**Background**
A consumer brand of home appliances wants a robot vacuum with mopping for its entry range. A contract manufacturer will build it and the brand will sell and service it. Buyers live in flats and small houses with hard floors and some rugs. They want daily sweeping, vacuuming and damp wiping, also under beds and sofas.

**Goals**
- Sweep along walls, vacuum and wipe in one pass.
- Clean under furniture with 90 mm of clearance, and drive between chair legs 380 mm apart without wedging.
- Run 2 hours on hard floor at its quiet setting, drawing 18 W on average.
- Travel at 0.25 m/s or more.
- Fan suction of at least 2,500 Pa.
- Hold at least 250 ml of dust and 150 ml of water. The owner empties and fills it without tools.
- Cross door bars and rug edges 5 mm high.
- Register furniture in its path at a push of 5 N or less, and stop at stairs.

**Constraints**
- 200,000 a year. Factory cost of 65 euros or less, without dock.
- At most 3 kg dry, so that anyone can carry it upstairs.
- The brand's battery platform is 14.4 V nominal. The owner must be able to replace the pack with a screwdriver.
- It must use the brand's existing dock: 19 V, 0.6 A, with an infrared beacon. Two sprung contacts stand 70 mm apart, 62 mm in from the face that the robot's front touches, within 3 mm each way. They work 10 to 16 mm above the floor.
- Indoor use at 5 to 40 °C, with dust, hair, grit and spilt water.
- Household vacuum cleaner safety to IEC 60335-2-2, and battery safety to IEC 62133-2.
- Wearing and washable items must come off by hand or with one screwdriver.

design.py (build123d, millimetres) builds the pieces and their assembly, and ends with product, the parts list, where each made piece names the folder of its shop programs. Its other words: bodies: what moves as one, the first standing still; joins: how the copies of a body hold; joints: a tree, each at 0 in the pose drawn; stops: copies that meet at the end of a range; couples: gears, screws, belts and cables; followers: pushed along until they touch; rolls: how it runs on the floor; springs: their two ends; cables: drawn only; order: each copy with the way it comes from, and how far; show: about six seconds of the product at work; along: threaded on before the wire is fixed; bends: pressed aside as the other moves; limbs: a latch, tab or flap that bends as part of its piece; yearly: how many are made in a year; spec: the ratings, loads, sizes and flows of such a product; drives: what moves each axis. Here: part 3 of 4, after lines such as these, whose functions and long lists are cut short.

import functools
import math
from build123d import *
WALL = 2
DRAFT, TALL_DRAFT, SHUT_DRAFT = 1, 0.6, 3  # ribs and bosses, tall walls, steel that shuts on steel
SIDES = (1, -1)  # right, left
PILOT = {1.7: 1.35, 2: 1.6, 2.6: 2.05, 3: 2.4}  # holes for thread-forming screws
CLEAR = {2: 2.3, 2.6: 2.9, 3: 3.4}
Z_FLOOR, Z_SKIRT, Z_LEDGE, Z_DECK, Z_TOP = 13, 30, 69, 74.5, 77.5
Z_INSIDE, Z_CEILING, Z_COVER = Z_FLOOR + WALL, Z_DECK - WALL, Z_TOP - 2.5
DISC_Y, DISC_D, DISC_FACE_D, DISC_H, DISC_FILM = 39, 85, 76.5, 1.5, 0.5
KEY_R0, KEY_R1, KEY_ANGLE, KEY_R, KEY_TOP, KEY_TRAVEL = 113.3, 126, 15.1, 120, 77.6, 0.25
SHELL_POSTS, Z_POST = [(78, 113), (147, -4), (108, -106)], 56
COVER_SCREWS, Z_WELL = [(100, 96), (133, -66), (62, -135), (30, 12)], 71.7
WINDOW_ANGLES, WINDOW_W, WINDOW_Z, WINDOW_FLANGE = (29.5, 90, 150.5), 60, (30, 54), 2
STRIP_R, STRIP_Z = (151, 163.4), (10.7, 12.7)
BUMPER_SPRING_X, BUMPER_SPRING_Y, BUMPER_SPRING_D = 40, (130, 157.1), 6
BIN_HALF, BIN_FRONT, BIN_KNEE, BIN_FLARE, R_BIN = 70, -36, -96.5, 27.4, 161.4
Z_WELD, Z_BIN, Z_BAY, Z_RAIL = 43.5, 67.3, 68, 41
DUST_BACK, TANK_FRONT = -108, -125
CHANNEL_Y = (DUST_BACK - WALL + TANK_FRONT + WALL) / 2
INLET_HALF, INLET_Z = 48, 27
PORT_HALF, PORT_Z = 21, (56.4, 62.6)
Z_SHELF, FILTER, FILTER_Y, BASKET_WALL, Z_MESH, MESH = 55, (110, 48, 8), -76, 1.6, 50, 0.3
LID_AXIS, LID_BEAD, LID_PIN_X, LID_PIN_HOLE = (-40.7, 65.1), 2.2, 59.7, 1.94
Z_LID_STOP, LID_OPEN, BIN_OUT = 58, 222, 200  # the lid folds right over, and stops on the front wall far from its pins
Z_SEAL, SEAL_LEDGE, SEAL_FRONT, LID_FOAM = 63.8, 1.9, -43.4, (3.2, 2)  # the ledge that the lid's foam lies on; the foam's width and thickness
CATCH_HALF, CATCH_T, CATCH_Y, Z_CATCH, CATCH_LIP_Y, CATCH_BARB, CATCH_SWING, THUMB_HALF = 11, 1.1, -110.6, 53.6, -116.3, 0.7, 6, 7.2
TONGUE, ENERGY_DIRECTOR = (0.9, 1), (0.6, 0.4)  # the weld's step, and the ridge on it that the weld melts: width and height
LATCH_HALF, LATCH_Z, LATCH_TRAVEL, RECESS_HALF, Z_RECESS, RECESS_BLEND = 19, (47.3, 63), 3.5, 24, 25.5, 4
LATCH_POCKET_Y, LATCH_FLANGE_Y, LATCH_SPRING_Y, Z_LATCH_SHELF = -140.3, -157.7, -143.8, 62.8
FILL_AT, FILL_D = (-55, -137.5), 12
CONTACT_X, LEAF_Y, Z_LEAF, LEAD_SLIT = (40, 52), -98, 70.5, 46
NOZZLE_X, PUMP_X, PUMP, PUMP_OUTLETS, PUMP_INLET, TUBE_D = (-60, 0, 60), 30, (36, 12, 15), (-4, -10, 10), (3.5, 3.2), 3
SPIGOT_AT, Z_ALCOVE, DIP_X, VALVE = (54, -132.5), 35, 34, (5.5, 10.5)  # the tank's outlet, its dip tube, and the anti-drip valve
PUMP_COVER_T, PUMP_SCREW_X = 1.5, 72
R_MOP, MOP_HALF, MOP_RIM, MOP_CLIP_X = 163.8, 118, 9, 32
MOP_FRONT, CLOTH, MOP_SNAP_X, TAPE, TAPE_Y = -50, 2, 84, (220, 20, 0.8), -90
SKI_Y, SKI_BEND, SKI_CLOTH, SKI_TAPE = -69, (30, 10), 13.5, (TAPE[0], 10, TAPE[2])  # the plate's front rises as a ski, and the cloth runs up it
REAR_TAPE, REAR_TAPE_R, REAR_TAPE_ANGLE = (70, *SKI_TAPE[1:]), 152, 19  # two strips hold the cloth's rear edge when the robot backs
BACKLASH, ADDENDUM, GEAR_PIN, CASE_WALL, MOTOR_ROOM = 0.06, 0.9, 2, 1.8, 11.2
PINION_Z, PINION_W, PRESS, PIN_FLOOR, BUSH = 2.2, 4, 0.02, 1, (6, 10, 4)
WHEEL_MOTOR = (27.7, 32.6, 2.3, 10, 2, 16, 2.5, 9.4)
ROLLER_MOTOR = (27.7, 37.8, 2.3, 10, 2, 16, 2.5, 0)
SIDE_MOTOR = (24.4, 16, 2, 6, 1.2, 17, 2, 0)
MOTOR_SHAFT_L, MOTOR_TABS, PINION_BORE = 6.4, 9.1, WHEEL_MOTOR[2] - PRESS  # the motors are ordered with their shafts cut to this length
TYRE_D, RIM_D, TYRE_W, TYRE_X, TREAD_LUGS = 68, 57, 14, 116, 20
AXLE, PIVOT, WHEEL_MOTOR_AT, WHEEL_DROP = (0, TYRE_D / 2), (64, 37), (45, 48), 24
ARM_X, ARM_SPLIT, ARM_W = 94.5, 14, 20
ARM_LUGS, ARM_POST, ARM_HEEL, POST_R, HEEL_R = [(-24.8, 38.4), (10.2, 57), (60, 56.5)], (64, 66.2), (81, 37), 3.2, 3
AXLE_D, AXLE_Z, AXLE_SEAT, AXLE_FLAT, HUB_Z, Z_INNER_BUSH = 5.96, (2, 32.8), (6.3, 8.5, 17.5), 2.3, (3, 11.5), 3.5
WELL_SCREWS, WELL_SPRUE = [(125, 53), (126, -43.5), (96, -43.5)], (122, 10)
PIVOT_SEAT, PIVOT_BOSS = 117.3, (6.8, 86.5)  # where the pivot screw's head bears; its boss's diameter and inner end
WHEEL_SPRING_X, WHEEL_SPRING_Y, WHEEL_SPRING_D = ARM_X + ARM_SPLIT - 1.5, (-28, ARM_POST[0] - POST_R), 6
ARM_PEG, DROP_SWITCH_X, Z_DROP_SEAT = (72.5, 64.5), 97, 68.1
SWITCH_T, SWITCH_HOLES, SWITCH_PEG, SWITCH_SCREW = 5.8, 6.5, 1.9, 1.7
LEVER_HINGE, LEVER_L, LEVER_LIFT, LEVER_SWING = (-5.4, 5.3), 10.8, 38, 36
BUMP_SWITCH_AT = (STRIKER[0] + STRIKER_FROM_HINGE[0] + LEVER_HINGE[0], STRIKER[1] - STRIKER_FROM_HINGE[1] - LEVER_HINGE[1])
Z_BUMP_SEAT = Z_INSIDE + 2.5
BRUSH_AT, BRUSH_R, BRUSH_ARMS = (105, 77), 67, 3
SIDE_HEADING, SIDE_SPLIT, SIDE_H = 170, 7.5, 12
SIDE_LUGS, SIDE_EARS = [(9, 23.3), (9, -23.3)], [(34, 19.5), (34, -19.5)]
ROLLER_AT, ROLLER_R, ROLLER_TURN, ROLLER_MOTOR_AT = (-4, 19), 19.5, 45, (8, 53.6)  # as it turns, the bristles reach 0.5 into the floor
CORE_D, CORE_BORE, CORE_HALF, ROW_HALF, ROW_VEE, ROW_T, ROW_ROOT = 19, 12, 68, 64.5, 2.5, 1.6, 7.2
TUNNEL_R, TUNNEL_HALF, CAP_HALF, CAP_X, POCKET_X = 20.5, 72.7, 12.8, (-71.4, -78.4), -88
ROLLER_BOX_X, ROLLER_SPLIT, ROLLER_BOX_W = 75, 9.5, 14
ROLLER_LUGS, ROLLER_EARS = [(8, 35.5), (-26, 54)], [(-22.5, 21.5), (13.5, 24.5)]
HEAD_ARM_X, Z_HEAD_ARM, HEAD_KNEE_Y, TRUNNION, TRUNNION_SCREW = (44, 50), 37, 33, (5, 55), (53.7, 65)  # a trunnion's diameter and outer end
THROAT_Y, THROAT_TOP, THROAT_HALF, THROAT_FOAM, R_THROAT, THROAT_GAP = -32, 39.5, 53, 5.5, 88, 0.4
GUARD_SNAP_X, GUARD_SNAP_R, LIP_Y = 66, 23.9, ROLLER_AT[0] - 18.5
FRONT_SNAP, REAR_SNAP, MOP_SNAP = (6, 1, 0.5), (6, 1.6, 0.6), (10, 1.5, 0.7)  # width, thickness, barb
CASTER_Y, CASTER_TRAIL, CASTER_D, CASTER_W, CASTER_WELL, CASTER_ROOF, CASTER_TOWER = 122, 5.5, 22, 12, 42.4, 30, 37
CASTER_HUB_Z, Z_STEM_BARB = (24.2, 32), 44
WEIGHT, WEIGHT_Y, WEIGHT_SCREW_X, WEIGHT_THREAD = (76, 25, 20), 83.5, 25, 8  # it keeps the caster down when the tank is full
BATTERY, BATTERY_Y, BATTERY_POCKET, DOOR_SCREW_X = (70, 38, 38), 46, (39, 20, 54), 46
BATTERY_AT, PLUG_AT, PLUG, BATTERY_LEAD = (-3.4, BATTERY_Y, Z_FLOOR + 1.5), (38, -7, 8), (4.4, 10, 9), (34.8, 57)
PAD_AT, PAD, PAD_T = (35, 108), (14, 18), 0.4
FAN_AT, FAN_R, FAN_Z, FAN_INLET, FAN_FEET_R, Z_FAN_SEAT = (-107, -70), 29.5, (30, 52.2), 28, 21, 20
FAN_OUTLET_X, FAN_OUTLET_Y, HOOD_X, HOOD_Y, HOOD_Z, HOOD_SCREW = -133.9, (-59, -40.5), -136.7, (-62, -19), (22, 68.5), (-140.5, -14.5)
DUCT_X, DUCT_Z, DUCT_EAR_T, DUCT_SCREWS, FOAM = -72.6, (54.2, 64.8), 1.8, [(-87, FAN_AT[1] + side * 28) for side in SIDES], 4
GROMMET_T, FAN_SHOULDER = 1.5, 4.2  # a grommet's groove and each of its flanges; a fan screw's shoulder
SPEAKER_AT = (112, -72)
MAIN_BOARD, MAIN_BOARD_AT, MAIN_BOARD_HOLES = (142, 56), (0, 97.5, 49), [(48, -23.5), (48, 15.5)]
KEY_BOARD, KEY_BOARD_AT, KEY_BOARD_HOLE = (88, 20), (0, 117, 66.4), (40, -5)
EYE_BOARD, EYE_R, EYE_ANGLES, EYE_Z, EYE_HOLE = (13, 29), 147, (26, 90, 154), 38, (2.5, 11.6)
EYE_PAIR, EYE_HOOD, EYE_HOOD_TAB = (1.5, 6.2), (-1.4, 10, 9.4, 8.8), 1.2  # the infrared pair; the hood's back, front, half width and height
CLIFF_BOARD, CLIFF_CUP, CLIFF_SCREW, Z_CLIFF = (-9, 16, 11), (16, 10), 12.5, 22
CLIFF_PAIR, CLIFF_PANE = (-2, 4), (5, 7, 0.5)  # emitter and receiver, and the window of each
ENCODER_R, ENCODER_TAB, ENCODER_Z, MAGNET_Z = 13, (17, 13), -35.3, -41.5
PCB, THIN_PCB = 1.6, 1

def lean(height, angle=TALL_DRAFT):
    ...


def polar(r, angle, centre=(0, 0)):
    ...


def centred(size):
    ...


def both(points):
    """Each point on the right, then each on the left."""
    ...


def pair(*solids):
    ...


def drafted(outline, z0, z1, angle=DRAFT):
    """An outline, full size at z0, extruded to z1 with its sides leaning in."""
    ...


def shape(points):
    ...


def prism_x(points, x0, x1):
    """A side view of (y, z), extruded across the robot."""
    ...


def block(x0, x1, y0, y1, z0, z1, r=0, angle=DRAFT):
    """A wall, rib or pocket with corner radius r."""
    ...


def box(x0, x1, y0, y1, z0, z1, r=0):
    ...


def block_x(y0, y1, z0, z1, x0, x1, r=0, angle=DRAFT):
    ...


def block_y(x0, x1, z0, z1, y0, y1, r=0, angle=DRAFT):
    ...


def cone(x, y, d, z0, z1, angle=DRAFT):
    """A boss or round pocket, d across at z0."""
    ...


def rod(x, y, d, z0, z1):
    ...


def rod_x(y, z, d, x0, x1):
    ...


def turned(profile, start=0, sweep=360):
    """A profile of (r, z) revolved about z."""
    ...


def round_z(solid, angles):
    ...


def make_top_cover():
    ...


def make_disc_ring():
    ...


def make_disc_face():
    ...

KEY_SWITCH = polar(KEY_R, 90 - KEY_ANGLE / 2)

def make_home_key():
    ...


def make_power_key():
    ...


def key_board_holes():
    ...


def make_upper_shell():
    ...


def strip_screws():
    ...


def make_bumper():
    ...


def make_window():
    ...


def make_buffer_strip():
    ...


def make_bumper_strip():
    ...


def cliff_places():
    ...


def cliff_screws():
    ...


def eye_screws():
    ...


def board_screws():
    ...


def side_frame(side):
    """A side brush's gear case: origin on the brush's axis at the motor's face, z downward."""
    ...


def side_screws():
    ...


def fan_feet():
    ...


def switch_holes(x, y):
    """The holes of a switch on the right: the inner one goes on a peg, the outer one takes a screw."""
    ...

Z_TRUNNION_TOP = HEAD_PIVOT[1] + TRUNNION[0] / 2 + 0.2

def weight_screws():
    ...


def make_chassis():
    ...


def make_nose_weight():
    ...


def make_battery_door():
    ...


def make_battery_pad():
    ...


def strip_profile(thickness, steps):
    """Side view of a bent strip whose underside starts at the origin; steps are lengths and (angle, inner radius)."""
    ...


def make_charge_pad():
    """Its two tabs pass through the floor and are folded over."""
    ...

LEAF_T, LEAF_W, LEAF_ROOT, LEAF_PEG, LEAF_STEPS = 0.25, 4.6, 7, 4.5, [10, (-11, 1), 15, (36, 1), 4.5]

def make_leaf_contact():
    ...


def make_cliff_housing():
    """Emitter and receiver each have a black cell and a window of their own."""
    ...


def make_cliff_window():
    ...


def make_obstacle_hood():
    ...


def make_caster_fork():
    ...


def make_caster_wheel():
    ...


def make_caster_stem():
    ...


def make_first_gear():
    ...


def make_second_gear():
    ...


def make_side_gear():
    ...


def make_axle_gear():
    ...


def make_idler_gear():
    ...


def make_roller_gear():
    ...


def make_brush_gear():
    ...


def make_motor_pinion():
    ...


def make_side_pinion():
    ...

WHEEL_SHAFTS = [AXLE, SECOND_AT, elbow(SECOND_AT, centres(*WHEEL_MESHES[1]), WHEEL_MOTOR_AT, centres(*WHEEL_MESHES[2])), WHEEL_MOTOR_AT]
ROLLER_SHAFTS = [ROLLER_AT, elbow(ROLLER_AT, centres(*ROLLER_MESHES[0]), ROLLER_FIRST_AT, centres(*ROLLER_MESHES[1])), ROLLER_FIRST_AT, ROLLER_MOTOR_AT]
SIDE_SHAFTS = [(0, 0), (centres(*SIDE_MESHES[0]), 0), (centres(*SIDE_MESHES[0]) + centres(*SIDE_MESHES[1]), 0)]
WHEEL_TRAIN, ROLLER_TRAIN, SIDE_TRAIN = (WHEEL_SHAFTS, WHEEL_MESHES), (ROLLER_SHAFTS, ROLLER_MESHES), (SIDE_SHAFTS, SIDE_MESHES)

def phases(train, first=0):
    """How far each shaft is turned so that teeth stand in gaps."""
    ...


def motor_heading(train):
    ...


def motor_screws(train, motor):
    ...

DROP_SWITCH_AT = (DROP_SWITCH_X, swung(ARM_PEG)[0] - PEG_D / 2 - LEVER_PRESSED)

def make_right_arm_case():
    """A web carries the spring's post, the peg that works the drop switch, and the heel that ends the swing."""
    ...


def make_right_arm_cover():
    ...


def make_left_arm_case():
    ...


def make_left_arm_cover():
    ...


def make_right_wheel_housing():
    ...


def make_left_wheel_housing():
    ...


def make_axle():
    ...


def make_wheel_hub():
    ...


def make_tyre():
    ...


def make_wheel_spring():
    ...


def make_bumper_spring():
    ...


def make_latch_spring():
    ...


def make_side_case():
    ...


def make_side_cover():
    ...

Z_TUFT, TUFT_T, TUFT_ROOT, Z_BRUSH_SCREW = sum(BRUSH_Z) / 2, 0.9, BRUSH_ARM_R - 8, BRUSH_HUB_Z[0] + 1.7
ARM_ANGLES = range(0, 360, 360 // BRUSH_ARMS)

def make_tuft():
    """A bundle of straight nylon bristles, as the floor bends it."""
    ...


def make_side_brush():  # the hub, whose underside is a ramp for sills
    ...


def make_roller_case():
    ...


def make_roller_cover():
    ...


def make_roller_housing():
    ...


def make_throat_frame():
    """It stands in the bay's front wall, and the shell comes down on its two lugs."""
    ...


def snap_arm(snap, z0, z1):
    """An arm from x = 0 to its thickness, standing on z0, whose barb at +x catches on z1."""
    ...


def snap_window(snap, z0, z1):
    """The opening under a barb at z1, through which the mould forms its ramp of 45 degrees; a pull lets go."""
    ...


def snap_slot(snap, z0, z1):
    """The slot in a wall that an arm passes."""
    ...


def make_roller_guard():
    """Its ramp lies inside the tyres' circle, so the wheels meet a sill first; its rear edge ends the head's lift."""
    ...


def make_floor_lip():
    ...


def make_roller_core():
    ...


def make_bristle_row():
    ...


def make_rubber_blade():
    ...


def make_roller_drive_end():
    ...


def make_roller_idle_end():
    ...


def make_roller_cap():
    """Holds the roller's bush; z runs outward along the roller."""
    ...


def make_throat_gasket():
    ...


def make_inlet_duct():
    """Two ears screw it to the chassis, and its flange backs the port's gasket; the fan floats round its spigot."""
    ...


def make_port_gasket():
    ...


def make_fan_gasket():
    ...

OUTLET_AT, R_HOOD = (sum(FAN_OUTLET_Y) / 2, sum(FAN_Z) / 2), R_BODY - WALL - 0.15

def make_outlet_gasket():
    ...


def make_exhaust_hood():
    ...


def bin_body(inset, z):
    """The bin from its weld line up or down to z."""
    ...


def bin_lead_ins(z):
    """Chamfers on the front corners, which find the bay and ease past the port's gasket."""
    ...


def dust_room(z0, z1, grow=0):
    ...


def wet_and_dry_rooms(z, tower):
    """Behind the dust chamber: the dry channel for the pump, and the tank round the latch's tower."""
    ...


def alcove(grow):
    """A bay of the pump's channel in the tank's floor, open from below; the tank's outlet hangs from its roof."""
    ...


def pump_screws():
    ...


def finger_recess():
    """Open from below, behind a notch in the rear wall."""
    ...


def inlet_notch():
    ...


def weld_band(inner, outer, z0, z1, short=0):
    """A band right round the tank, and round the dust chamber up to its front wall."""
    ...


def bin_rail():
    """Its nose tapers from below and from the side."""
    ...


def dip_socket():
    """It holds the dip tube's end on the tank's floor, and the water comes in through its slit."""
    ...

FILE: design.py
def make_bin_tub():
    with BuildPart() as tub:
        add([bin_body(0, Z_FLOOR), *pair(bin_rail())])
        add([dust_room(Z_WELD, Z_INSIDE), wet_and_dry_rooms(Z_INSIDE, RECESS_HALF + 1.6), *finger_recess(), *bin_lead_ins(Z_FLOOR), inlet_notch()], mode=Mode.SUBTRACT)
        # the weld's step, the latch spring's peg, the pump's hatch and the tank's outlet
        add([weld_band(0, TONGUE[0], Z_WELD, Z_WELD + TONGUE[1], 0.1), cone(0, LATCH_SPRING_Y, 4.2, Z_WELD, Z_WELD + 2.5, 8), alcove(1.8), *(cone(x, y, 5, Z_INSIDE, Z_INSIDE + 4.5) for x, y in pump_screws())])
        add([box(2.3 - BIN_HALF, BIN_HALF - 2.3, TANK_FRONT + 2.1, DUST_BACK - 2.3, Z_FLOOR, Z_INSIDE), alcove(0), *(rod(x, y, PILOT[2], Z_FLOOR, Z_INSIDE + 3.3) for x, y in pump_screws()),
             *(place * snap_slot(MOP_SNAP, Z_FLOOR, Z_INSIDE) for place in mop_snap_places())], mode=Mode.SUBTRACT)
        add([*(cone(*SPIGOT_AT, 2.9, Z_ALCOVE + 1, Z_ALCOVE + end, TALL_DRAFT) for end in (-5, 7)), dip_socket()])
        add(rod(*SPIGOT_AT, 1.4, Z_FLOOR, Z_WELD), mode=Mode.SUBTRACT)
    return tub.part


Z_PUMP_COVER = Z_FLOOR - PUMP_COVER_T


def make_pump_cover():
    """It closes the channel from below, and carries the pump and the three nozzles."""
    (x, y), half = SPIGOT_AT, PUMP[1] / 2 - 0.2
    with BuildPart() as cover:
        add([box(-PUMP_SCREW_X - 4, PUMP_SCREW_X + 4, CHANNEL_Y - 8, CHANNEL_Y + 8, Z_PUMP_COVER, Z_FLOOR, 2), box(x - 7.5, x + 7.5, y - 6.5, CHANNEL_Y, Z_PUMP_COVER, Z_FLOOR, 2)])
        add([*pair(box(BIN_HALF - 3.8, BIN_HALF - 2.6, CHANNEL_Y - half, CHANNEL_Y + half, Z_FLOOR, Z_INSIDE)), *(cone(x, CHANNEL_Y, 2.9, Z_FLOOR, Z_FLOOR + 5, TALL_DRAFT) for x in NOZZLE_X),
             *(box(PUMP_X + side * (PUMP[0] / 2 + 0.2), PUMP_X + side * (PUMP[0] / 2 + 1.4), CHANNEL_Y - half, CHANNEL_Y + half, Z_FLOOR, Z_INSIDE) for side in SIDES)])
        add([*(rod(x, CHANNEL_Y, 1, Z_PUMP_COVER, Z_FLOOR + 5) for x in NOZZLE_X), *(rod(x, y, CLEAR[2], Z_PUMP_COVER, Z_FLOOR) for x, y in pump_screws())], mode=Mode.SUBTRACT)
    return cover.part


Z_ROOF, Z_CONTACT_SEAT, Z_PLUG_SEAT = Z_BIN - WALL, Z_BIN - 1.3, Z_BIN - 1.2

def latch_window():
    return block(-LATCH_HALF - 0.7, LATCH_HALF + 0.7, -190, -150, Z_WELD, LATCH_Z[1] + 0.4)


def lid_notch():
    half = BIN_HALF - WALL + 0.1
    return block(-half, half, SEAL_FRONT - 0.05, BIN_FRONT + 4, Z_BIN, Z_LID_STOP, angle=TALL_DRAFT)


def filter_room(inset, z0, z1, r, angle=TALL_DRAFT):
    """Inside the ledge that the lid seals on."""
    half = BIN_HALF - WALL - SEAL_LEDGE - inset
    return block(-half, half, DUST_BACK + SEAL_LEDGE + inset, SEAL_FRONT - SEAL_LEDGE - inset, z0, z1, r, angle)


def catch_grooves(front):
    """Under the lips that the two barbs of the lid's catch snap beneath."""
    return pair(box(THUMB_HALF, CATCH_HALF + 0.3, CATCH_LIP_Y - CATCH_BARB - 0.4, front, Z_SEAL, LID_AXIS[1] + 0.05))


def thumb_scoop(grow):
    """Behind the lid's catch."""
    floor, half = Z_BIN - 4 - grow, THUMB_HALF + 0.1 + grow
    side = [(CATCH_LIP_Y + 1, floor), (CATCH_LIP_Y - 5, floor), (CATCH_LIP_Y - 14, Z_BIN - grow), (CATCH_LIP_Y + 1, Z_BIN - grow)]
    return prism_x(side, -half, half) & block(-half, half, -140, -100, Z_BIN - grow, floor - 1)


def bin_port():
    return block_x(FAN_AT[1] - PORT_HALF, FAN_AT[1] + PORT_HALF, *PORT_Z, -140, 5 - BIN_HALF, 1, 0)


def plug_outline(grow):
    with BuildSketch() as outline:
        Circle(FILL_D / 2 + 3 + grow)
        with Locations((FILL_D / 2 + 2, 0)):
            SlotOverall(14 + 2 * grow, 8 + 2 * grow)
    return outline.sketch


def make_bin_cap():
    half, pocket, (x, y) = BIN_HALF - WALL, CATCH_HALF + 0.5, FILL_AT
    with BuildPart() as cap:
        add(bin_body(0, Z_BIN))
        add([dust_room(Z_WELD, Z_SHELF - WALL), dust_room(Z_BIN, Z_SEAL, 0.1), filter_room(0, Z_SEAL, Z_SHELF, 1), lid_notch(), wet_and_dry_rooms(Z_ROOF, RECESS_HALF + 0.2), latch_window(),
             block(0.1 - half, half - 0.1, SEAL_FRONT + 0.1, BIN_FRONT - WALL, Z_LID_STOP, Z_SHELF), *bin_lead_ins(Z_BIN), weld_band(-0.3, TONGUE[0] + 0.08, Z_WELD, Z_WELD + TONGUE[1]),
             block(-LATCH_HALF - 3.2, LATCH_HALF + 3.2, -170, LATCH_POCKET_Y, Z_WELD, Z_ROOF, angle=TALL_DRAFT) & bin_body(WALL, Z_ROOF)], mode=Mode.SUBTRACT)
        # the filter's shelf, the air port, the filler with a scoop under its plug's tab, the contacts' seats, and the closed pocket of the lid's catch
        add([Pos(FILL_AT) * drafted(plug_outline(1.8), Z_ROOF, Z_ROOF - 1, 0), cone(*FILL_AT, FILL_D + 3.4, Z_ROOF, Z_ROOF - 4), *(cone(x, CHANNEL_Y, 8.6, Z_ROOF, Z_CONTACT_SEAT - 1.5) for x in CONTACT_X),
             block(x + 7, x + 26.7, y - 6.7, y + 6.7, Z_ROOF, Z_ROOF - 4, 3), block(-pocket - 1.6, pocket + 1.6, CATCH_LIP_Y - 2.4, DUST_BACK - 1, Z_ROOF, Z_CATCH - 3.3), thumb_scoop(1.8)])
        add([basket(FOAM + 0.55, Z_SHELF, Z_SHELF - WALL, 5), bin_port(), *pair(rod_x(*LID_AXIS, GEAR_PIN + 0.2, BIN_HALF - 3, 80)),
             box(-8.4, 8.4, LATCH_FLANGE_Y - 0.4, LATCH_FLANGE_Y + 4.85, Z_ROOF, Z_BIN), block(x + 11, x + 25, y - 5, y + 5, Z_BIN, Z_PLUG_SEAT - 3, 2),
             Pos(FILL_AT) * drafted(plug_outline(0.3), Z_PLUG_SEAT, Z_BIN, 0), cone(*FILL_AT, FILL_D, Z_PLUG_SEAT, Z_ROOF - 4),
             *(rod(x, CHANNEL_Y, 6.3, Z_CONTACT_SEAT, Z_BIN) for x in CONTACT_X), *(rod(x, CHANNEL_Y, 3.1, 60, Z_CONTACT_SEAT) for x in CONTACT_X)], mode=Mode.SUBTRACT)
        add([block(-pocket, pocket, CATCH_LIP_Y, DUST_BACK - WALL, Z_BIN, Z_CATCH - 1.8, angle=TALL_DRAFT), block(-pocket, pocket, DUST_BACK - 3, DUST_BACK + 1, Z_BIN, Z_SEAL, angle=TALL_DRAFT),
             thumb_scoop(0), *catch_grooves(CATCH_LIP_Y + 1)], mode=Mode.SUBTRACT)
    return cap.part


def make_bin_latch():
    (low, high), back, front, half = LATCH_Z, LATCH_FLANGE_Y, LATCH_POCKET_Y - 0.5, LATCH_HALF + 2.6
    pawl = [(back, Z_ROOF - 1), (back + 4.7, Z_ROOF - 1), (back + 4.7, Z_BIN), (back + 1, Z_BAY + 2.6), (back, Z_BAY + 2.65)]
    with BuildPart() as latch:
        add([block_y(-LATCH_HALF, LATCH_HALF, low, high, back, -160, 1.5, 0), block_y(-LATCH_HALF, LATCH_HALF, low, high, back, LATCH_SPRING_Y - 3.3, 1.5)])
        # flange, guides, spring seat and pawl
        add([block_y(-half, half, low - 0.2, Z_ROOF, back, back + 1.8, angle=0), *pair(block_y(half - 1.9, half, low - 0.2, Z_ROOF, back, front, angle=TALL_DRAFT)),
             block_y(-8, 8, Z_LATCH_SHELF - lean(LATCH_SPRING_Y - back), Z_ROOF, back, front, angle=TALL_DRAFT), (Plane.YZ * drafted(shape(pawl), -9, 9, 0)) & block_y(-8, 8, 60, 75, back, front)])
        add(block_y(1.7 - LATCH_HALF, LATCH_HALF - 1.7, low + 1.7, high - 1.7, -160, LATCH_SPRING_Y - 5, 1), mode=Mode.SUBTRACT)
    return latch.part


CATCH_ROOT_Y = CATCH_Y - 2 * CATCH_T - 0.4


def lid_catch():
    """A U spring on the lid's rear edge, with a barb on each side of the thumb's place."""
    z, t, front, root = LID_AXIS[1], CATCH_T, CATCH_Y, CATCH_ROOT_Y
    back = CATCH_LIP_Y + 0.3
    spring = [(DUST_BACK + 1, z), (front, z), (front - 0.3, Z_CATCH - 0.5), (front - 0.9, Z_CATCH - t), (root - t + 0.7, Z_CATCH - t), (root - t + 0.1, Z_CATCH - 0.5), (back, z), (back + 0.05, Z_BIN),
              (back + t - 0.05, Z_BIN), (back + t, z), (root, Z_CATCH), (front - 0.3 - t, Z_CATCH), (front - t + 0.05, Z_BIN), (DUST_BACK + 1, Z_BIN)]
    barb = [(back + 0.5, z), (CATCH_LIP_Y - CATCH_BARB, z), (CATCH_LIP_Y - CATCH_BARB, z - 0.2), (back + 0.5, z - 2)]
    with BuildPart() as catch:
        add([prism_x(spring, -CATCH_HALF, CATCH_HALF), *pair(prism_x(barb, THUMB_HALF + 0.4, CATCH_HALF))])
        add(block(-CATCH_HALF, CATCH_HALF, -120, -100, z, Z_CATCH - WALL, angle=TALL_DRAFT) + box(-CATCH_HALF, CATCH_HALF, -120, -100, z, Z_BIN), mode=Mode.INTERSECT)
    return catch.part


def make_bin_lid():
    (y, z), half = LID_AXIS, BIN_HALF - WALL - 0.4
    with BuildPart() as lid:
        add([box(-half, half, DUST_BACK + 0.4, y, z, z + LID_BEAD), rod_x(y, z, 2 * LID_BEAD - 0.02, -half, half), lid_catch()])
        add([block(-40, 40, edge - 0.7, edge + 0.7, z, Z_MESH + MESH + FILTER[2] + 0.2) for edge in (FILTER_Y + side * (FILTER[1] / 2 - 0.6) for side in SIDES)])  # these ribs hold the filter down
        add(pair(rod_x(y, z, LID_PIN_HOLE, LID_PIN_X, half)), mode=Mode.SUBTRACT)
    return lid.part


LID_SEAL = (2 * (BIN_HALF - WALL - 0.6), SEAL_FRONT - DUST_BACK - 0.5)
LID_SEAL_Y = SEAL_FRONT + 0.1 - LID_SEAL[1] / 2


def make_lid_gasket():
    width, thick = LID_FOAM
    with BuildPart() as gasket:
        with BuildSketch():
            RectangleRounded(*LID_SEAL, 1)
            RectangleRounded(*(size - 2 * width for size in LID_SEAL), 1, mode=Mode.SUBTRACT)
        extrude(amount=thick)
    return gasket.part


def basket(grow, z0, z1, angle=TALL_DRAFT):
    return block(-FILTER[0] / 2 - grow, FILTER[0] / 2 + grow, FILTER_Y - FILTER[1] / 2 - grow, FILTER_Y + FILTER[1] / 2 + grow, z0, z1, angle=angle)


def make_filter_frame():
    """Two tabs lift it out; the lid holds it down by them."""
    deck = Z_SHELF + 1.4
    with BuildPart() as frame:
        add([filter_room(0.4, Z_SHELF, deck, 1.5, 0), *pair(block(FILTER[0] / 2 + 0.3, FILTER[0] / 2 + 8.8, FILTER_Y - 0.9, FILTER_Y + 0.9, deck, LID_AXIS[1] - 0.2))])
        add(basket(BASKET_WALL, Z_SHELF, Z_MESH - 1.5))
        add(basket(0.04, deck, Z_MESH), mode=Mode.SUBTRACT)
        add([box(x - 16, x + 16, FILTER_Y - 20, FILTER_Y + 20, Z_MESH - 1.5, Z_MESH, 2) for x in (-35.5, 0, 35.5)], mode=Mode.SUBTRACT)
    return frame.part


def make_filter_gasket():
    """Round the filter's basket; the opening in the shelf squeezes it."""
    length, width = (size + 2 * BASKET_WALL for size in FILTER[:2])
    with BuildPart() as gasket:
        with BuildSketch():
            RectangleRounded(length + 2 * FOAM, width + 2 * FOAM, 1)
            Rectangle(length, width, mode=Mode.SUBTRACT)
        extrude(amount=FOAM)
    return gasket.part


FLAP = (2 * INLET_HALF + 6, 25, 0.05)  # so thin that 40 Pa lift it clear of the inlet


def make_inlet_flap():
    with BuildPart() as flap:
        with BuildSketch():
            RectangleRounded(*FLAP[:2], 2)
        extrude(amount=FLAP[2])
    return flap.part


def make_fill_plug():
    r = FILL_D / 2
    with BuildPart() as plug:
        add([drafted(plug_outline(0), 0, 1.2, 0), turned([(0, 0), (r + 0.25, 0), (r + 0.1, -4.9), (r + 0.35, -5.3), (r - 0.3, -6.4), (0, -6.4)])])  # its bead springs out under the neck
        add([cone(0, 0, FILL_D - 3, -6.4, 0, 3), rod(0, 0, 0.8, 0, 1.2)], mode=Mode.SUBTRACT)  # the pinhole lets air into the tank
    return plug.part


def mop_outline(inset, front=MOP_FRONT):
    with BuildSketch() as outline:
        Circle(R_MOP - inset)
        add(shape([(inset - MOP_HALF, -170), (MOP_HALF - inset, -170), (MOP_HALF - inset, front), (inset - MOP_HALF, front)]), mode=Mode.INTERSECT)
        fillet(outline.vertices().group_by(Axis.Y)[0], 4 - inset)
    return outline.sketch


def ski(z, thick, length, half):
    """A layer of the ski, whose underside starts at z."""
    angle, radius = SKI_BEND
    return Plane.YZ * drafted(Pos(SKI_Y, z) * strip_profile(thick, [(angle, radius + CLOTH - z - thick), length]), -half, half, 0)


def under_ski():
    return ski(CLOTH - 12, 12, 24, MOP_HALF + 5)


# On the ski's underside, in the middle of its tape
SKI_FACE = Pos(0, SKI_Y, CLOTH + SKI_BEND[1]) * Rot(SKI_BEND[0], 0, 0) * Pos(0, SKI_CLOTH / 2, -SKI_BEND[1])
# On the plate's underside, along its rear edge
REAR_TAPES = [Rot(0, 0, side * REAR_TAPE_ANGLE) * Pos(0, -REAR_TAPE_R, CLOTH) for side in SIDES]


def mop_snap_places():
    return [Location((side * MOP_SNAP_X, CHANNEL_Y, 0), (0, 0, 90 - 90 * side)) for side in SIDES]


def mop_windows():
    return [place * snap_window(MOP_SNAP, CLOTH, Z_INSIDE + 0.05) for place in mop_snap_places()]


def tape_seat(length, width, thick):
    return box(*centred((length + 0.6, width + 0.6)), 0, thick)


def make_mop_plate():
    deck, (length, width, thick) = CLOTH + WALL, SKI_TAPE
    seat = [(way * (width / 2 + 0.3 + out), thick - out) for way, out in ((-1, 1), (-1, 0), (1, 0), (1, 1))]
    with BuildPart() as plate:
        add(drafted(mop_outline(0), CLOTH, MOP_RIM))
        add([drafted(mop_outline(1.9), MOP_RIM, deck), block(3.5 - MOP_CLIP_X, MOP_CLIP_X - 3.5, -170, -150, MOP_RIM, deck + 1)], mode=Mode.SUBTRACT)
        add(round_z(block(R_BIN - 1.6, R_MOP - 1, -3, 3, deck, Z_FLOOR), [-90 + side * math.degrees(math.asin(MOP_CLIP_X / R_BIN)) for side in SIDES]))
        # ski, ribs, water funnels, snaps and the seats of the hook tapes
        add(drafted(mop_outline(0), CLOTH, Z_FLOOR - 0.2) & ski(CLOTH, WALL, 24, MOP_HALF + 5))
        add([*pair(*(block(43.2, 44.8, y0, y1, deck, Z_FLOOR) for y0, y1 in ((-150, TANK_FRONT - 1), (DUST_BACK + 1, MOP_FRONT - 2)))), block(1 - MOP_HALF, MOP_HALF - 1, -104.7, -103.3, deck, MOP_RIM - 0.5)])
        add([*(cone(x, CHANNEL_Y, 7.6, deck, Z_PUMP_COVER - 0.3) for x in NOZZLE_X), *(place * snap_arm(MOP_SNAP, deck, Z_INSIDE + 0.05) for place in mop_snap_places())])
        add([*(cone(x, CHANNEL_Y, 4.4, Z_FLOOR, CLOTH) for x in NOZZLE_X), *mop_windows(), under_ski(), SKI_FACE * prism_x(seat, -length / 2 - 0.3, length / 2 + 0.3),
             Pos(0, TAPE_Y, CLOTH) * tape_seat(*TAPE), *(place * tape_seat(*REAR_TAPE) for place in REAR_TAPES)], mode=Mode.SUBTRACT)
    return plate.part


def make_mop_cloth():
    with BuildPart() as cloth:
        extrude(mop_outline(2, SKI_Y), CLOTH, dir=(0, 0, 1))
        add(ski(0, CLOTH, SKI_CLOTH, MOP_HALF - 2))
    return cloth.part


# ---------------------------------------------------------------- boards, bare
def board(x0, x1, y0, y1, thick, holes):
    with BuildPart() as pcb:
        add(box(x0, x1, y0, y1, 0, thick, 2))
        add([rod(x, y, d, 0, thick) for x, y, d in holes], mode=Mode.SUBTRACT)
    return pcb.part


# Each board: outline, thickness, holes
MAIN_PCB = (*centred(MAIN_BOARD), PCB, [(x, y, CLEAR[2.6]) for x, y in both(MAIN_BOARD_HOLES)])
KEY_PCB = (*centred(KEY_BOARD), PCB, [(x, y, CLEAR[2]) for x, y in both([KEY_BOARD_HOLE])])
EYE_PCB = (*centred(EYE_BOARD), PCB, [(EYE_HOLE[0], side * EYE_HOLE[1], CLEAR[2]) for side in SIDES])
CLIFF_PCB = (*CLIFF_BOARD[:2], -CLIFF_BOARD[2] / 2, CLIFF_BOARD[2] / 2, THIN_PCB, [(CLIFF_SCREW, 0, CLEAR[2.6])])
ENCODER_PCB = (-ENCODER_TAB[0], 9, -ENCODER_R, ENCODER_R, PCB, [(0, 0, 4), *((0, side * MOTOR_TABS, 2.2) for side in SIDES)])


def make_main_board():
    return board(*MAIN_PCB)


def make_key_board():
    return board(*KEY_PCB)


def make_obstacle_board():
    return board(*EYE_PCB)


def make_cliff_board():
    return board(*CLIFF_PCB)


def make_encoder_board():
    return board(*ENCODER_PCB)


# ---------------------------------------------------------------- bought parts
def make_screw(d, length, head, high, point):
    """A pan head screw with a cross recess; it bears on z = 0 and points to -z."""
    with BuildPart() as screw:
        add(turned([(0, -length), (d * (0.1 if point else 0.38), -length), (d / 2, d * (0.8 if point else 0.12) - length), (d / 2, 0), (head / 2, 0), (head / 2, 0.55 * high), (0.33 * head, high), (0, high)]))
        add(round_z(box(-0.27 * head, 0.27 * head, -0.06 * head, 0.06 * head, 0.45 * high, high), (0, 90)), mode=Mode.SUBTRACT)
    return screw.part


def make_tapping_screw(d, length):
    return make_screw(d, length, 1.9 * d, 0.83 * d, True)


def make_machine_screw(d, length):
    return make_screw(d, length, *{2: (4, 1.6), 2.5: (5, 2.1), 3: (5.6, 2.4)}[d], False)


def make_pin(d, length):
    with BuildPart() as pin:
        add(rod(0, 0, d, 0, length))
        chamfer(pin.edges().filter_by(GeomType.CIRCLE), d / 10)
    return pin.part


def flutes(d, z0, z1):
    return round_z(box(d / 2 - 0.08, d, -d / 30, d / 30, z0, z1), range(0, 360, 30))


def make_knurled_pin(d, length, z0, z1):
    with BuildPart() as pin:
        add(make_pin(d, length))
        add(flutes(d, z0, z1), mode=Mode.SUBTRACT)
    return pin.part


def make_fan_screw():
    """Its shoulder seats on the fan's foot, and sets how far the grommet is squeezed."""
    with BuildPart() as screw:
        add([make_screw(3, FAN_SHOULDER + 5, 8, 2.2, False), rod(0, 0, 4, 0, -FAN_SHOULDER)])
    return screw.part


def make_ring(bore, d, length, edge=0):
    with BuildPart() as ring:
        add(rod(0, 0, d, 0, length))
        add(rod(0, 0, bore, 0, length), mode=Mode.SUBTRACT)
        if edge:
            chamfer(ring.edges().filter_by(GeomType.CIRCLE), edge)
    return ring.part


def make_motor(motor):
    d, length, shaft, boss, boss_h, spacing, screw, rear = motor
    with BuildPart() as can:
        add(rod(0, 0, d, 0, 4 - length))
        fillet(can.edges().group_by(Axis.Z)[-1], 0.9)
        add([rod(0, 0, d - 1, 4 - length, -length), rod(0, 0, boss, boss_h, -length - (2.5 if d > 25 else 1))])
        add([box(-1, 1, y - 0.2, y + 0.2, -length, -length - (5 if d > 25 else 2.5)) for y in (-MOTOR_TABS, MOTOR_TABS)])
        add([rod(0, 0, shaft + 0.04, boss_h, -length - 3 if rear else -8), *(rod(0, y, screw, 0, -4) for y in (-spacing / 2, spacing / 2))], mode=Mode.SUBTRACT)
    return can.part


def make_motor_shaft(motor):
    with BuildPart() as shaft:
        add(rod(0, 0, motor[2], MOTOR_SHAFT_L, -motor[1] - motor[7] if motor[7] else -7.9))
        chamfer(shaft.edges().filter_by(GeomType.CIRCLE), 0.2)
    return shaft.part


def make_knurled_shaft(motor):
    with BuildPart() as shaft:
        add(make_motor_shaft(motor))
        add(flutes(motor[2], PINION_Z + 0.5, MOTOR_SHAFT_L - 0.7), mode=Mode.SUBTRACT)
    return shaft.part


def make_switch_case():
    """On its broad side; the lever lies at +y."""
    with BuildPart() as case:
        add([box(-6.4, 6.4, -1.5, 5, 0, SWITCH_T, 0.4), *(box(x - 0.25, x + 0.25, -5, -1.5, 2.3, 3.5) for x in (-5.08, 0, 5.08))])
        add([*(rod(k * SWITCH_HOLES / 2, 0, 2, 0, SWITCH_T) for k in SIDES), rod(*LEVER_HINGE, 1.3, 1.2, SWITCH_T - 1.2)], mode=Mode.SUBTRACT)
    return case.part


def make_switch_lever():
    low, high = 1.3, SWITCH_T - 1.3
    with BuildPart() as lever:
        add([rod(*LEVER_HINGE, 1.2, low, high), Location(LEVER_HINGE, LEVER_LIFT) * box(0, LEVER_L, -0.15, 0.15, low, high)])
    return lever.part


def make_tact_body():
    with BuildPart() as body:
        add([box(-3, 3, -3, 3, 0, 3.5), *(box(-4.5, 4.5, y - 0.35, y + 0.35, 0, 0.3) for y in (-2.25, 2.25))])
        add(rod(0, 0, 3.7, 2.7 - KEY_TRAVEL, 3.5), mode=Mode.SUBTRACT)
    return body.part


def make_tact_button():
    with BuildPart() as button:
        add(rod(0, 0, 3.5, 2.7, 5))
        chamfer(button.edges().group_by(Axis.Z)[-1], 0.15)
    return button.part


Z_FAN_FOOT = Z_FAN_SEAT + GROMMET_T


def make_fan_housing():
    (x, y), (low, high), (y0, y1) = FAN_AT, FAN_Z, FAN_OUTLET_Y
    with BuildPart() as fan:
        add([rod(x, y, 2 * FAN_R, low, high), box(FAN_OUTLET_X, x - 2, y0, y1 - 0.1, low, high), rod(x, y, 26, low, Z_FAN_SEAT - 1), *(rod(*p, 8, low, Z_FAN_FOOT) for p in fan_feet())])
        add([rod(x, y, 2 * FAN_R - 3.6, low + 1.8, high - 1.8), box(FAN_OUTLET_X, x - 6, y0 + 1.8, y1 - 2.6, low + 1.8, high - 1.8), rod(x, y, FAN_INLET, high - 2, high),
             rod(x, y, 3.04, low + 2, Z_FAN_SEAT + 1.9), *(rod(*p, 3, Z_FAN_FOOT, low - 1) for p in fan_feet())], mode=Mode.SUBTRACT)
    return fan.part


def make_fan_impeller():
    low, high = FAN_Z[0] + 3, FAN_Z[1] - 3
    with BuildSketch() as blade:
        with BuildLine():
            for turn in (0, 3):
                ThreePointArc(polar(11, turn * 1.8), polar(18, 24 + turn * 1.2), polar(24.6, 44 + turn))
            Line(polar(11, 0), polar(11, 5.4))
            Line(polar(24.6, 44), polar(24.6, 47))
        make_face()
    with BuildPart() as impeller:
        add([rod(0, 0, 50, low, low + 1.2), cone(0, 0, 14, low, low + 7, 30), rod(0, 0, 3, low, Z_FAN_SEAT + 2), *round_z(drafted(blade.sketch, low, high, 0), range(0, 360, 40))])
    return impeller.part


def make_grommet(hole, bore):
    r, t = hole / 2, GROMMET_T
    with BuildPart() as grommet:
        add(turned([(bore / 2, -2 * t), (r + t, -2 * t), (r + t, -t), (r, -t), (r, 0), (r + t, 0), (r + t, t), (bore / 2, t)]))
    return grommet.part


def make_battery():
    """Four 18650 cells and their protection board in a sleeve, with a socket on one end."""
    length, width, high = BATTERY
    with BuildPart() as pack:
        add(block_x(-width / 2, width / 2, 0, high, -length / 2, length / 2, 9, 0))
        fillet(pack.faces().filter_by(Axis.X).edges(), 1)
        add(Pos(PLUG_AT) * box(-3.2, 3, -6, 6, -2, 6))
        add(Pos(PLUG_AT) * box(*centred([size - 0.04 for size in PLUG]), 0, PLUG[2], 0.5), mode=Mode.SUBTRACT)
    return pack.part


def make_battery_plug():
    with BuildPart() as plug:
        add(box(*centred(PLUG), 0, PLUG[2], 0.5))
    return plug.part


def make_speaker():
    with BuildPart() as speaker:
        add(turned([(0, 1.4), (5, 2), (12, 0.6), (12, 0), (14, 0), (14, 1.1), (11.4, 3.1), (6.75, 3.1), (6.75, 5), (0, 5)]))
    return speaker.part


def make_pump():
    length, width, high = PUMP
    with BuildPart() as pump:
        add([box(-length / 2, length / 2, -width / 2, width / 2, 0, high, 2), rod(*PUMP_INLET, 2.6, high, high + 4), *(rod(x, 0, 2.6, high, high + 4) for x in PUMP_OUTLETS)])
    return pump.part


def make_drip_valve():
    """Its socket goes on the pump's inlet."""
    d, length = VALVE
    with BuildPart() as valve:
        add([rod(0, 0, d, 0, length), rod(0, 0, 2.6, length, length + 4)])
        add(rod(0, 0, 2.56, 0, 4), mode=Mode.SUBTRACT)
    return valve.part


def make_contact_rivet():
    with BuildPart() as rivet:
        add(turned([(0, -2.3), (1.9, -2.3), (2.25, -1.5), (1.5, -1.5), (1.5, 0), (3, 0), (3, 1), (2, 1.5), (0, 1.5)]))
    return rivet.part


def make_filter():
    """Pleated medium in a card frame."""
    length, width, high = FILTER
    zigzag = [(-length / 2 + 1 + 3 * k, 0.4 + (high - 1.4) * (k % 2)) for k in range(37)]
    with BuildPart() as pleats:
        add(box(-length / 2, length / 2, -width / 2, width / 2, 0, high) - box(1.2 - length / 2, length / 2 - 1.2, 1.2 - width / 2, width / 2 - 1.2, 0, high))
        add(Plane.XZ * drafted(shape([*zigzag, *((x, z + 0.6) for x, z in zigzag[::-1])]), 1 - width / 2, width / 2 - 1, 0))
    return pleats.part


def make_sheet(length, width, thick):
    with BuildPart() as sheet:
        Box(length, width, thick, align=(Align.CENTER, Align.CENTER, Align.MIN))
    return sheet.part


# ---------------------------------------------------------------- where the pieces go
HERE, FLIP = Location(), Rot(180, 0, 0)


def case_frame(x, side):
    """A gear case on the right or left: z runs outward from the motor's face."""
    return Plane((side * x, 0, 0), x_dir=(0, side, 0), z_dir=(side, 0, 0)).location


def across(x, side, at, z=0, angle=0):
    """A place on an axis across the robot; at is its (y, z)."""
    return case_frame(x, side) * Location((side * at[0], at[1], z), (0, 0, angle if side > 0 else 180 - angle))


def on_arms(points, z=0, angle=0):
    return [across(ARM_X, side, at, z, angle) for side in SIDES for at in points]


def on_roller_box(points, z=0, angle=0):
    return [across(ROLLER_BOX_X, 1, at, z, angle) for at in points]


def on_side_drives(points, z=0, angle=0):
    return [side_frame(side) * Location((*at, z), (0, 0, angle)) for side in SIDES for at in points]


WHEEL_PHASES, ROLLER_PHASES = phases(WHEEL_TRAIN), phases(ROLLER_TRAIN, ROLLER_TURN)


def arm_shaft(k, z=0):
    return on_arms([WHEEL_SHAFTS[k]], z, WHEEL_PHASES[k])


def roller_shaft(k, z=0):
    return on_roller_box([ROLLER_SHAFTS[k]], z, ROLLER_PHASES[k])


def side_shaft(k, z=0):
    return [side_frame(side) * Location((*SIDE_SHAFTS[k], z), (0, 0, phases(SIDE_TRAIN, side * (SIDE_HEADING - 90))[k])) for side in SIDES]


def from_above(points, z):
    return [Pos(x, y, z) for x, y in points]


def from_below(points, z):
    return [Pos(x, y, z) * FLIP for x, y in points]


def forward(x, y, z):
    return Plane((x, y, z), x_dir=(1, 0, 0), z_dir=(0, 1, 0)).location


def switch_places(at, z, way):
    """A switch on the right whose lever's end points that way along x, and its mirror image."""
    return [Pos(side * at[0], at[1], z + SWITCH_T / 2) * Rot(0, 90 - 90 * side * way, 0) * Pos(0, 0, -SWITCH_T / 2) for side in SIDES]


WHEEL_MOTORS = on_arms([WHEEL_MOTOR_AT], 0, motor_heading(WHEEL_TRAIN))
ROLLER_MOTORS = on_roller_box([ROLLER_MOTOR_AT], 0, motor_heading(ROLLER_TRAIN))
SIDE_MOTORS = on_side_drives(SIDE_SHAFTS[-1:], 0, motor_heading(SIDE_TRAIN))
ENCODERS = [motor * Pos(0, 0, ENCODER_Z) * FLIP for motor in WHEEL_MOTORS]
BRUSHES = [Location((x, y, 0), (0, 0, 90)) for x, y in both([BRUSH_AT])]
EYES = [Rot(0, 0, a) * Pos(EYE_R, 0, EYE_Z) for a in EYE_ANGLES]
CLIFFS = [place * Pos(0, 0, Z_CLIFF) for place in cliff_places()]
DROP_SWITCHES, BUMP_SWITCHES = switch_places(DROP_SWITCH_AT, Z_DROP_SEAT - SWITCH_T, 1), switch_places(BUMP_SWITCH_AT, Z_BUMP_SEAT, -1)
TACT_SWITCHES = from_above(both([KEY_SWITCH]), KEY_BOARD_AT[2] + PCB)
ROLLER, IDLE_END, ROLLER_CAP = Pos(0, *ROLLER_AT) * Rot(ROLLER_TURN, 0, 0), across(CORE_HALF, -1, ROLLER_AT, 0, 90 + ROLLER_TURN), case_frame(-CAP_X[0], -1) * Pos(-ROLLER_AT[0], ROLLER_AT[1])
CASTER_AXLE = (CASTER_Y - CASTER_TRAIL, CASTER_D / 2)
FLAP_AT = (0, BIN_FRONT - WALL - 0.2 - FLAP[2], 37)
FLAP_ROOT = FLAP_AT[2] - Z_WELD
Z_HUB = TYRE_X - ARM_X
VALVE_AT = (PUMP_X + PUMP_INLET[0], CHANNEL_Y + PUMP_INLET[1], Z_FLOOR + PUMP[2] + 0.2)

if __name__ == "__main__":
    screw, small_screw, bush = make_tapping_screw(2.6, 8), make_tapping_screw(2, 6), make_ring(*BUSH, 0.3)
    motor_screw, switch, lever, switch_screw = make_machine_screw(2.5, 5), make_switch_case(), make_switch_lever(), make_tapping_screw(SWITCH_SCREW, 10)
    washer = make_ring(3.2, 7, 0.5)
    assembly = Compound(children=[
        HERE * make_chassis(),  # Chassis-1
        HERE * make_upper_shell(),  # Upper shell-1
        *[place * make_tapping_screw(3, 10) for place in from_below(both(SHELL_POSTS), Z_POST - WALL)],  # Shell screw
        HERE * make_top_cover(),  # Top cover-1
        *[place * small_screw for place in from_below(both(COVER_SCREWS), Z_WELL - 1.8)],  # Cover screw
        HERE * make_disc_ring(),  # Disc ring-1
        Pos(0, DISC_Y, Z_TOP + DISC_H - DISC_FILM) * make_disc_face(),  # Disc face-1
        HERE * make_home_key(),  # Home key-1
        HERE * make_power_key(),  # Power key-1
        Pos(KEY_BOARD_AT) * make_key_board(),  # Key board-1
        *[place * small_screw for place in from_below(key_board_holes(), KEY_BOARD_AT[2])],  # Key board screw
        *[place * make_tact_body() for place in TACT_SWITCHES],  # Key switch
        *[place * make_tact_button() for place in TACT_SWITCHES],  # Key switch button
        *[Location((x, LEAF_Y + LEAF_ROOT, Z_LEAF - LEAF_T), (0, 0, -90)) * make_leaf_contact() for x in CONTACT_X],  # Leaf contact
        *[Pos(x, LEAF_Y, Z_LEAF - LEAF_T) * FLIP * make_tapping_screw(2, 4) for x in CONTACT_X],  # Contact screw
        HERE * make_bumper(),  # Bumper-1
        *[Rot(0, 0, a) * make_window() for a in WINDOW_ANGLES],  # Bumper window
        HERE * make_buffer_strip(),  # Buffer strip-1
        HERE * make_bumper_strip(),  # Bumper strip-1
        *[place * screw for place in from_below(strip_screws(), STRIP_Z[0])],  # Strip screw
        *[forward(side * BUMPER_SPRING_X, BUMPER_SPRING_Y[0], Z_INSIDE + BUMPER_SPRING_D / 2) * make_bumper_spring() for side in SIDES],  # Bumper spring
        *[place * switch for place in BUMP_SWITCHES],  # Bump switch

        *[place * lever for place in BUMP_SWITCHES],  # Bump switch lever
        *[place * switch_screw for place in from_above(both(switch_holes(*BUMP_SWITCH_AT)[1:]), Z_BUMP_SEAT + SWITCH_T)],  # Bump switch screw
        Pos(MAIN_BOARD_AT) * make_main_board(),  # Main board-1
        *[place * screw for place in from_above(board_screws(), MAIN_BOARD_AT[2] + PCB)],  # Main board screw
        *[place * make_obstacle_board() for place in EYES],  # Obstacle board
        *[place * Pos(0, 0, PCB) * make_obstacle_hood() for place in EYES],  # Obstacle hood
        *[place * make_tapping_screw(2, 8) for place in from_above(eye_screws(), EYE_Z + PCB + EYE_HOOD_TAB)],  # Obstacle board screw
        *[place * make_cliff_housing() for place in cliff_places()],  # Cliff housing
        *[place * Pos(x, 0, Z_FLOOR) * make_cliff_window() for place in cliff_places() for x in CLIFF_PAIR],  # Cliff window
        *[place * make_cliff_board() for place in CLIFFS],  # Cliff board
        *[place * screw for place in from_above(cliff_screws(), Z_CLIFF + THIN_PCB)],  # Cliff board screw
        *[Location((x, y, Z_FLOOR - PAD_T), (0, 0, 90)) * make_charge_pad() for x, y in both([PAD_AT])],  # Charge pad
        Pos(*SPEAKER_AT, Z_INSIDE + 1) * make_speaker(),  # Loudspeaker-1
        Pos(BATTERY_AT) * make_battery(),  # Battery-1
        Pos(BATTERY_AT) * Pos(PLUG_AT) * make_battery_plug(),  # Battery plug-1
        Pos(BATTERY_AT) * Pos(0, 0, BATTERY[2]) * make_battery_pad(),  # Battery pad-1
        Pos(0, BATTERY_Y, Z_FLOOR) * make_battery_door(),  # Battery door-1
        *[place * screw for place in from_below(both([(DOOR_SCREW_X, BATTERY_Y)]), Z_FLOOR - WALL)],  # Door screw
        Pos(0, WEIGHT_Y, Z_INSIDE) * make_nose_weight(),  # Nose weight-1
        *[place * make_machine_screw(3, 8) for place in from_below(weight_screws(), Z_FLOOR)],  # Weight screw
        Pos(0, CASTER_Y) * make_caster_fork(),  # Caster fork-1
        Pos(0, CASTER_Y, CASTER_HUB_Z[0] - 0.1) * FLIP * make_caster_stem(),  # Caster stem-1
        across(0, 1, CASTER_AXLE) * make_caster_wheel(),  # Caster wheel-1
        across(0, 1, CASTER_AXLE, -9) * make_knurled_pin(3, 18, 15.7, 17.6),  # Caster pin-1
        HERE * make_right_wheel_housing(),  # Right wheel housing-1
        HERE * make_left_wheel_housing(),  # Left wheel housing-1
        *[place * screw for place in from_below(both(WELL_SCREWS), Z_FLOOR)],  # Wheel housing screw
        *[place * switch for place in DROP_SWITCHES],  # Drop switch
        *[place * lever for place in DROP_SWITCHES],  # Drop switch lever
        *[place * switch_screw for place in from_below(both(switch_holes(*DROP_SWITCH_AT)[1:]), Z_DROP_SEAT - SWITCH_T)],  # Drop switch screw
        *[across(PIVOT_SEAT, side, PIVOT) * make_tapping_screw(3, 30) for side in SIDES],  # Pivot screw
        *[forward(side * WHEEL_SPRING_X, WHEEL_SPRING_Y[0], ARM_POST[1]) * make_wheel_spring() for side in SIDES],  # Wheel spring
        case_frame(ARM_X, 1) * make_right_arm_case(),  # Right arm case-1
        case_frame(ARM_X, -1) * make_left_arm_case(),  # Left arm case-1
        case_frame(ARM_X, 1) * make_right_arm_cover(),  # Right arm cover-1
        case_frame(ARM_X, -1) * make_left_arm_cover(),  # Left arm cover-1
        *[place * screw for place in on_arms(ARM_LUGS, ARM_SPLIT + WALL)],  # Arm screw
        *[place * make_motor(WHEEL_MOTOR) for place in WHEEL_MOTORS],  # Wheel motor
        *[place * make_motor_shaft(WHEEL_MOTOR) for place in WHEEL_MOTORS],  # Wheel motor shaft
        *[place * make_encoder_board() for place in ENCODERS],  # Encoder board
        *[place * make_ring(WHEEL_MOTOR[2] + 0.04, 12, 2.5) for place in arm_shaft(3, MAGNET_Z)],  # Encoder magnet
        *[place * make_pin(GEAR_PIN, ARM_W - 2 * PIN_FLOOR) for place in on_arms(WHEEL_SHAFTS[1:3], PIN_FLOOR)],  # Arm gear pin
        *[place * motor_screw for place in on_arms(motor_screws(WHEEL_TRAIN, WHEEL_MOTOR), WALL) + on_roller_box(motor_screws(ROLLER_TRAIN, ROLLER_MOTOR), WALL)],  # Motor screw
        *[place * make_motor_pinion() for place in arm_shaft(3, PINION_Z) + roller_shaft(3, PINION_Z)],  # Motor pinion
        *[place * make_first_gear() for place in arm_shaft(2) + roller_shaft(2)],  # First gear
        *[place * make_second_gear() for place in arm_shaft(1)],  # Second gear
        *[place * make_axle_gear() for place in arm_shaft(0)],  # Axle gear
        *[place * make_axle() for place in arm_shaft(0)],  # Axle
        *[place * bush for place in arm_shaft(0, Z_INNER_BUSH)],  # Inner bush
        *[place * bush for place in arm_shaft(0, ARM_W - WALL)],  # Outer bush
        *[place * make_wheel_hub() for place in arm_shaft(0, Z_HUB)],  # Wheel hub
        *[place * make_tyre() for place in arm_shaft(0, Z_HUB)],  # Tyre
        *[place * washer for place in arm_shaft(0, Z_HUB + HUB_Z[1])],  # Hub washer
        *[place * make_machine_screw(3, 6) for place in arm_shaft(0, Z_HUB + HUB_Z[1] + 0.5)],  # Hub screw
        *[side_frame(side) * make_side_case() for side in SIDES],  # Side case
        *[side_frame(side) * make_side_cover() for side in SIDES],  # Side cover
        *[place * screw for place in on_side_drives(SIDE_LUGS, SIDE_SPLIT + WALL)],  # Side cover screw
        *[place * screw for place in from_above(side_screws(), Z_INSIDE + SIDE_H - SIDE_SPLIT + WALL)],  # Side case screw
        *[place * make_motor(SIDE_MOTOR) for place in SIDE_MOTORS],  # Side motor
        *[place * make_knurled_shaft(SIDE_MOTOR) for place in SIDE_MOTORS],  # Side motor shaft
        *[place * make_machine_screw(2, 4) for place in on_side_drives(motor_screws(SIDE_TRAIN, SIDE_MOTOR), WALL)],  # Side motor screw
        *[place * make_side_pinion() for place in side_shaft(2, PINION_Z)],  # Side pinion
        *[place * make_pin(GEAR_PIN, SIDE_H - 2 * PIN_FLOOR) for place in on_side_drives(SIDE_SHAFTS[1:2], PIN_FLOOR)],  # Side gear pin
        *[place * make_side_gear() for place in side_shaft(1)],  # Side gear
        *[place * make_brush_gear() for place in side_shaft(0)],  # Brush gear
        *[place * make_side_brush() for place in BRUSHES],  # Side brush
        *[place * Rot(0, 0, a) * make_tuft() for place in BRUSHES for a in ARM_ANGLES],  # Bristle tuft
        *[place * small_screw for place in from_below(both([BRUSH_AT]), Z_BRUSH_SCREW)],  # Brush screw
        HERE * make_roller_housing(),  # Roller housing-1
        *[place * washer for place in from_above(both([TRUNNION_SCREW]), Z_TRUNNION_TOP)],  # Trunnion washer
        *[place * screw for place in from_above(both([TRUNNION_SCREW]), Z_TRUNNION_TOP + 0.5)],  # Trunnion screw
        case_frame(ROLLER_BOX_X, 1) * make_roller_case(),  # Roller case-1
        case_frame(ROLLER_BOX_X, 1) * make_roller_cover(),  # Roller cover-1
        *[place * screw for place in on_roller_box(ROLLER_LUGS, ROLLER_SPLIT + WALL)],  # Roller cover screw
        *[place * screw for place in on_roller_box(ROLLER_EARS, ROLLER_SPLIT)],  # Roller case screw
        ROLLER_MOTORS[0] * make_motor(ROLLER_MOTOR),  # Roller motor-1
        ROLLER_MOTORS[0] * make_motor_shaft(ROLLER_MOTOR),  # Roller motor shaft-1
        *[place * make_pin(GEAR_PIN, ROLLER_BOX_W - 2 * PIN_FLOOR) for place in on_roller_box(ROLLER_SHAFTS[1:3], PIN_FLOOR)],  # Roller gear pin
        roller_shaft(1)[0] * make_idler_gear(),  # Idler gear-1
        roller_shaft(0)[0] * make_roller_gear(),  # Roller gear-1
        ROLLER * make_roller_core(),  # Roller core-1
        *[ROLLER * Rot(a, 0, 0) * make_bristle_row() for a in (0, 180)],  # Bristle row
        *[ROLLER * Rot(a, 0, 0) * make_rubber_blade() for a in (90, 270)],  # Rubber blade
        across(CORE_HALF, 1, ROLLER_AT, 0, ROLLER_TURN) * make_roller_drive_end(),  # Roller drive end-1
        IDLE_END * make_roller_idle_end(),  # Roller idle end-1
        IDLE_END * Pos(0, 0, -4) * make_knurled_pin(3, 12, 0.6, 5),  # Roller pin-1
        ROLLER_CAP * make_roller_cap(),  # Roller cap-1
        ROLLER_CAP * make_ring(3, 6, 4, 0.2),  # Roller bush-1
        HERE * make_roller_guard(),  # Roller guard-1
        Pos(0, LIP_Y) * make_floor_lip(),  # Floor lip-1
        HERE * make_throat_frame(),  # Throat frame-1
        forward(0, THROAT_Y - THROAT_FOAM, (INLET_Z + Z_WELD) / 2) * make_throat_gasket(),  # Throat gasket-1
        HERE * make_fan_housing(),  # Fan housing-1
        Pos(FAN_AT) * make_fan_impeller(),  # Fan impeller-1
        *[place * make_grommet(6, 4) for place in from_above(fan_feet(), Z_FAN_SEAT)],  # Fan grommet
        *[place * make_fan_screw() for place in from_below(fan_feet(), Z_FAN_FOOT - FAN_SHOULDER)],  # Fan screw
        Pos(*FAN_AT, FAN_Z[1]) * make_fan_gasket(),  # Fan gasket-1
        HERE * make_inlet_duct(),  # Inlet duct-1
        *[place * screw for place in from_above(DUCT_SCREWS, DUCT_Z[0] + DUCT_EAR_T)],  # Duct screw
        across(DUCT_X, 1, (FAN_AT[1], sum(PORT_Z) / 2)) * make_port_gasket(),  # Port gasket-1
        across(-FAN_OUTLET_X, -1, OUTLET_AT) * make_outlet_gasket(),  # Outlet gasket-1
        HERE * make_exhaust_hood(),  # Exhaust hood-1
        Pos(*HOOD_SCREW, HOOD_Z[0] + 2.06) * screw,  # Hood screw-1
        HERE * make_bin_tub(),  # Bin tub-1
        HERE * make_bin_cap(),  # Bin cap-1
        HERE * make_bin_latch(),  # Bin latch-1
        Pos(0, LATCH_SPRING_Y, Z_WELD) * make_latch_spring(),  # Latch spring-1
        HERE * make_bin_lid(),  # Bin lid-1
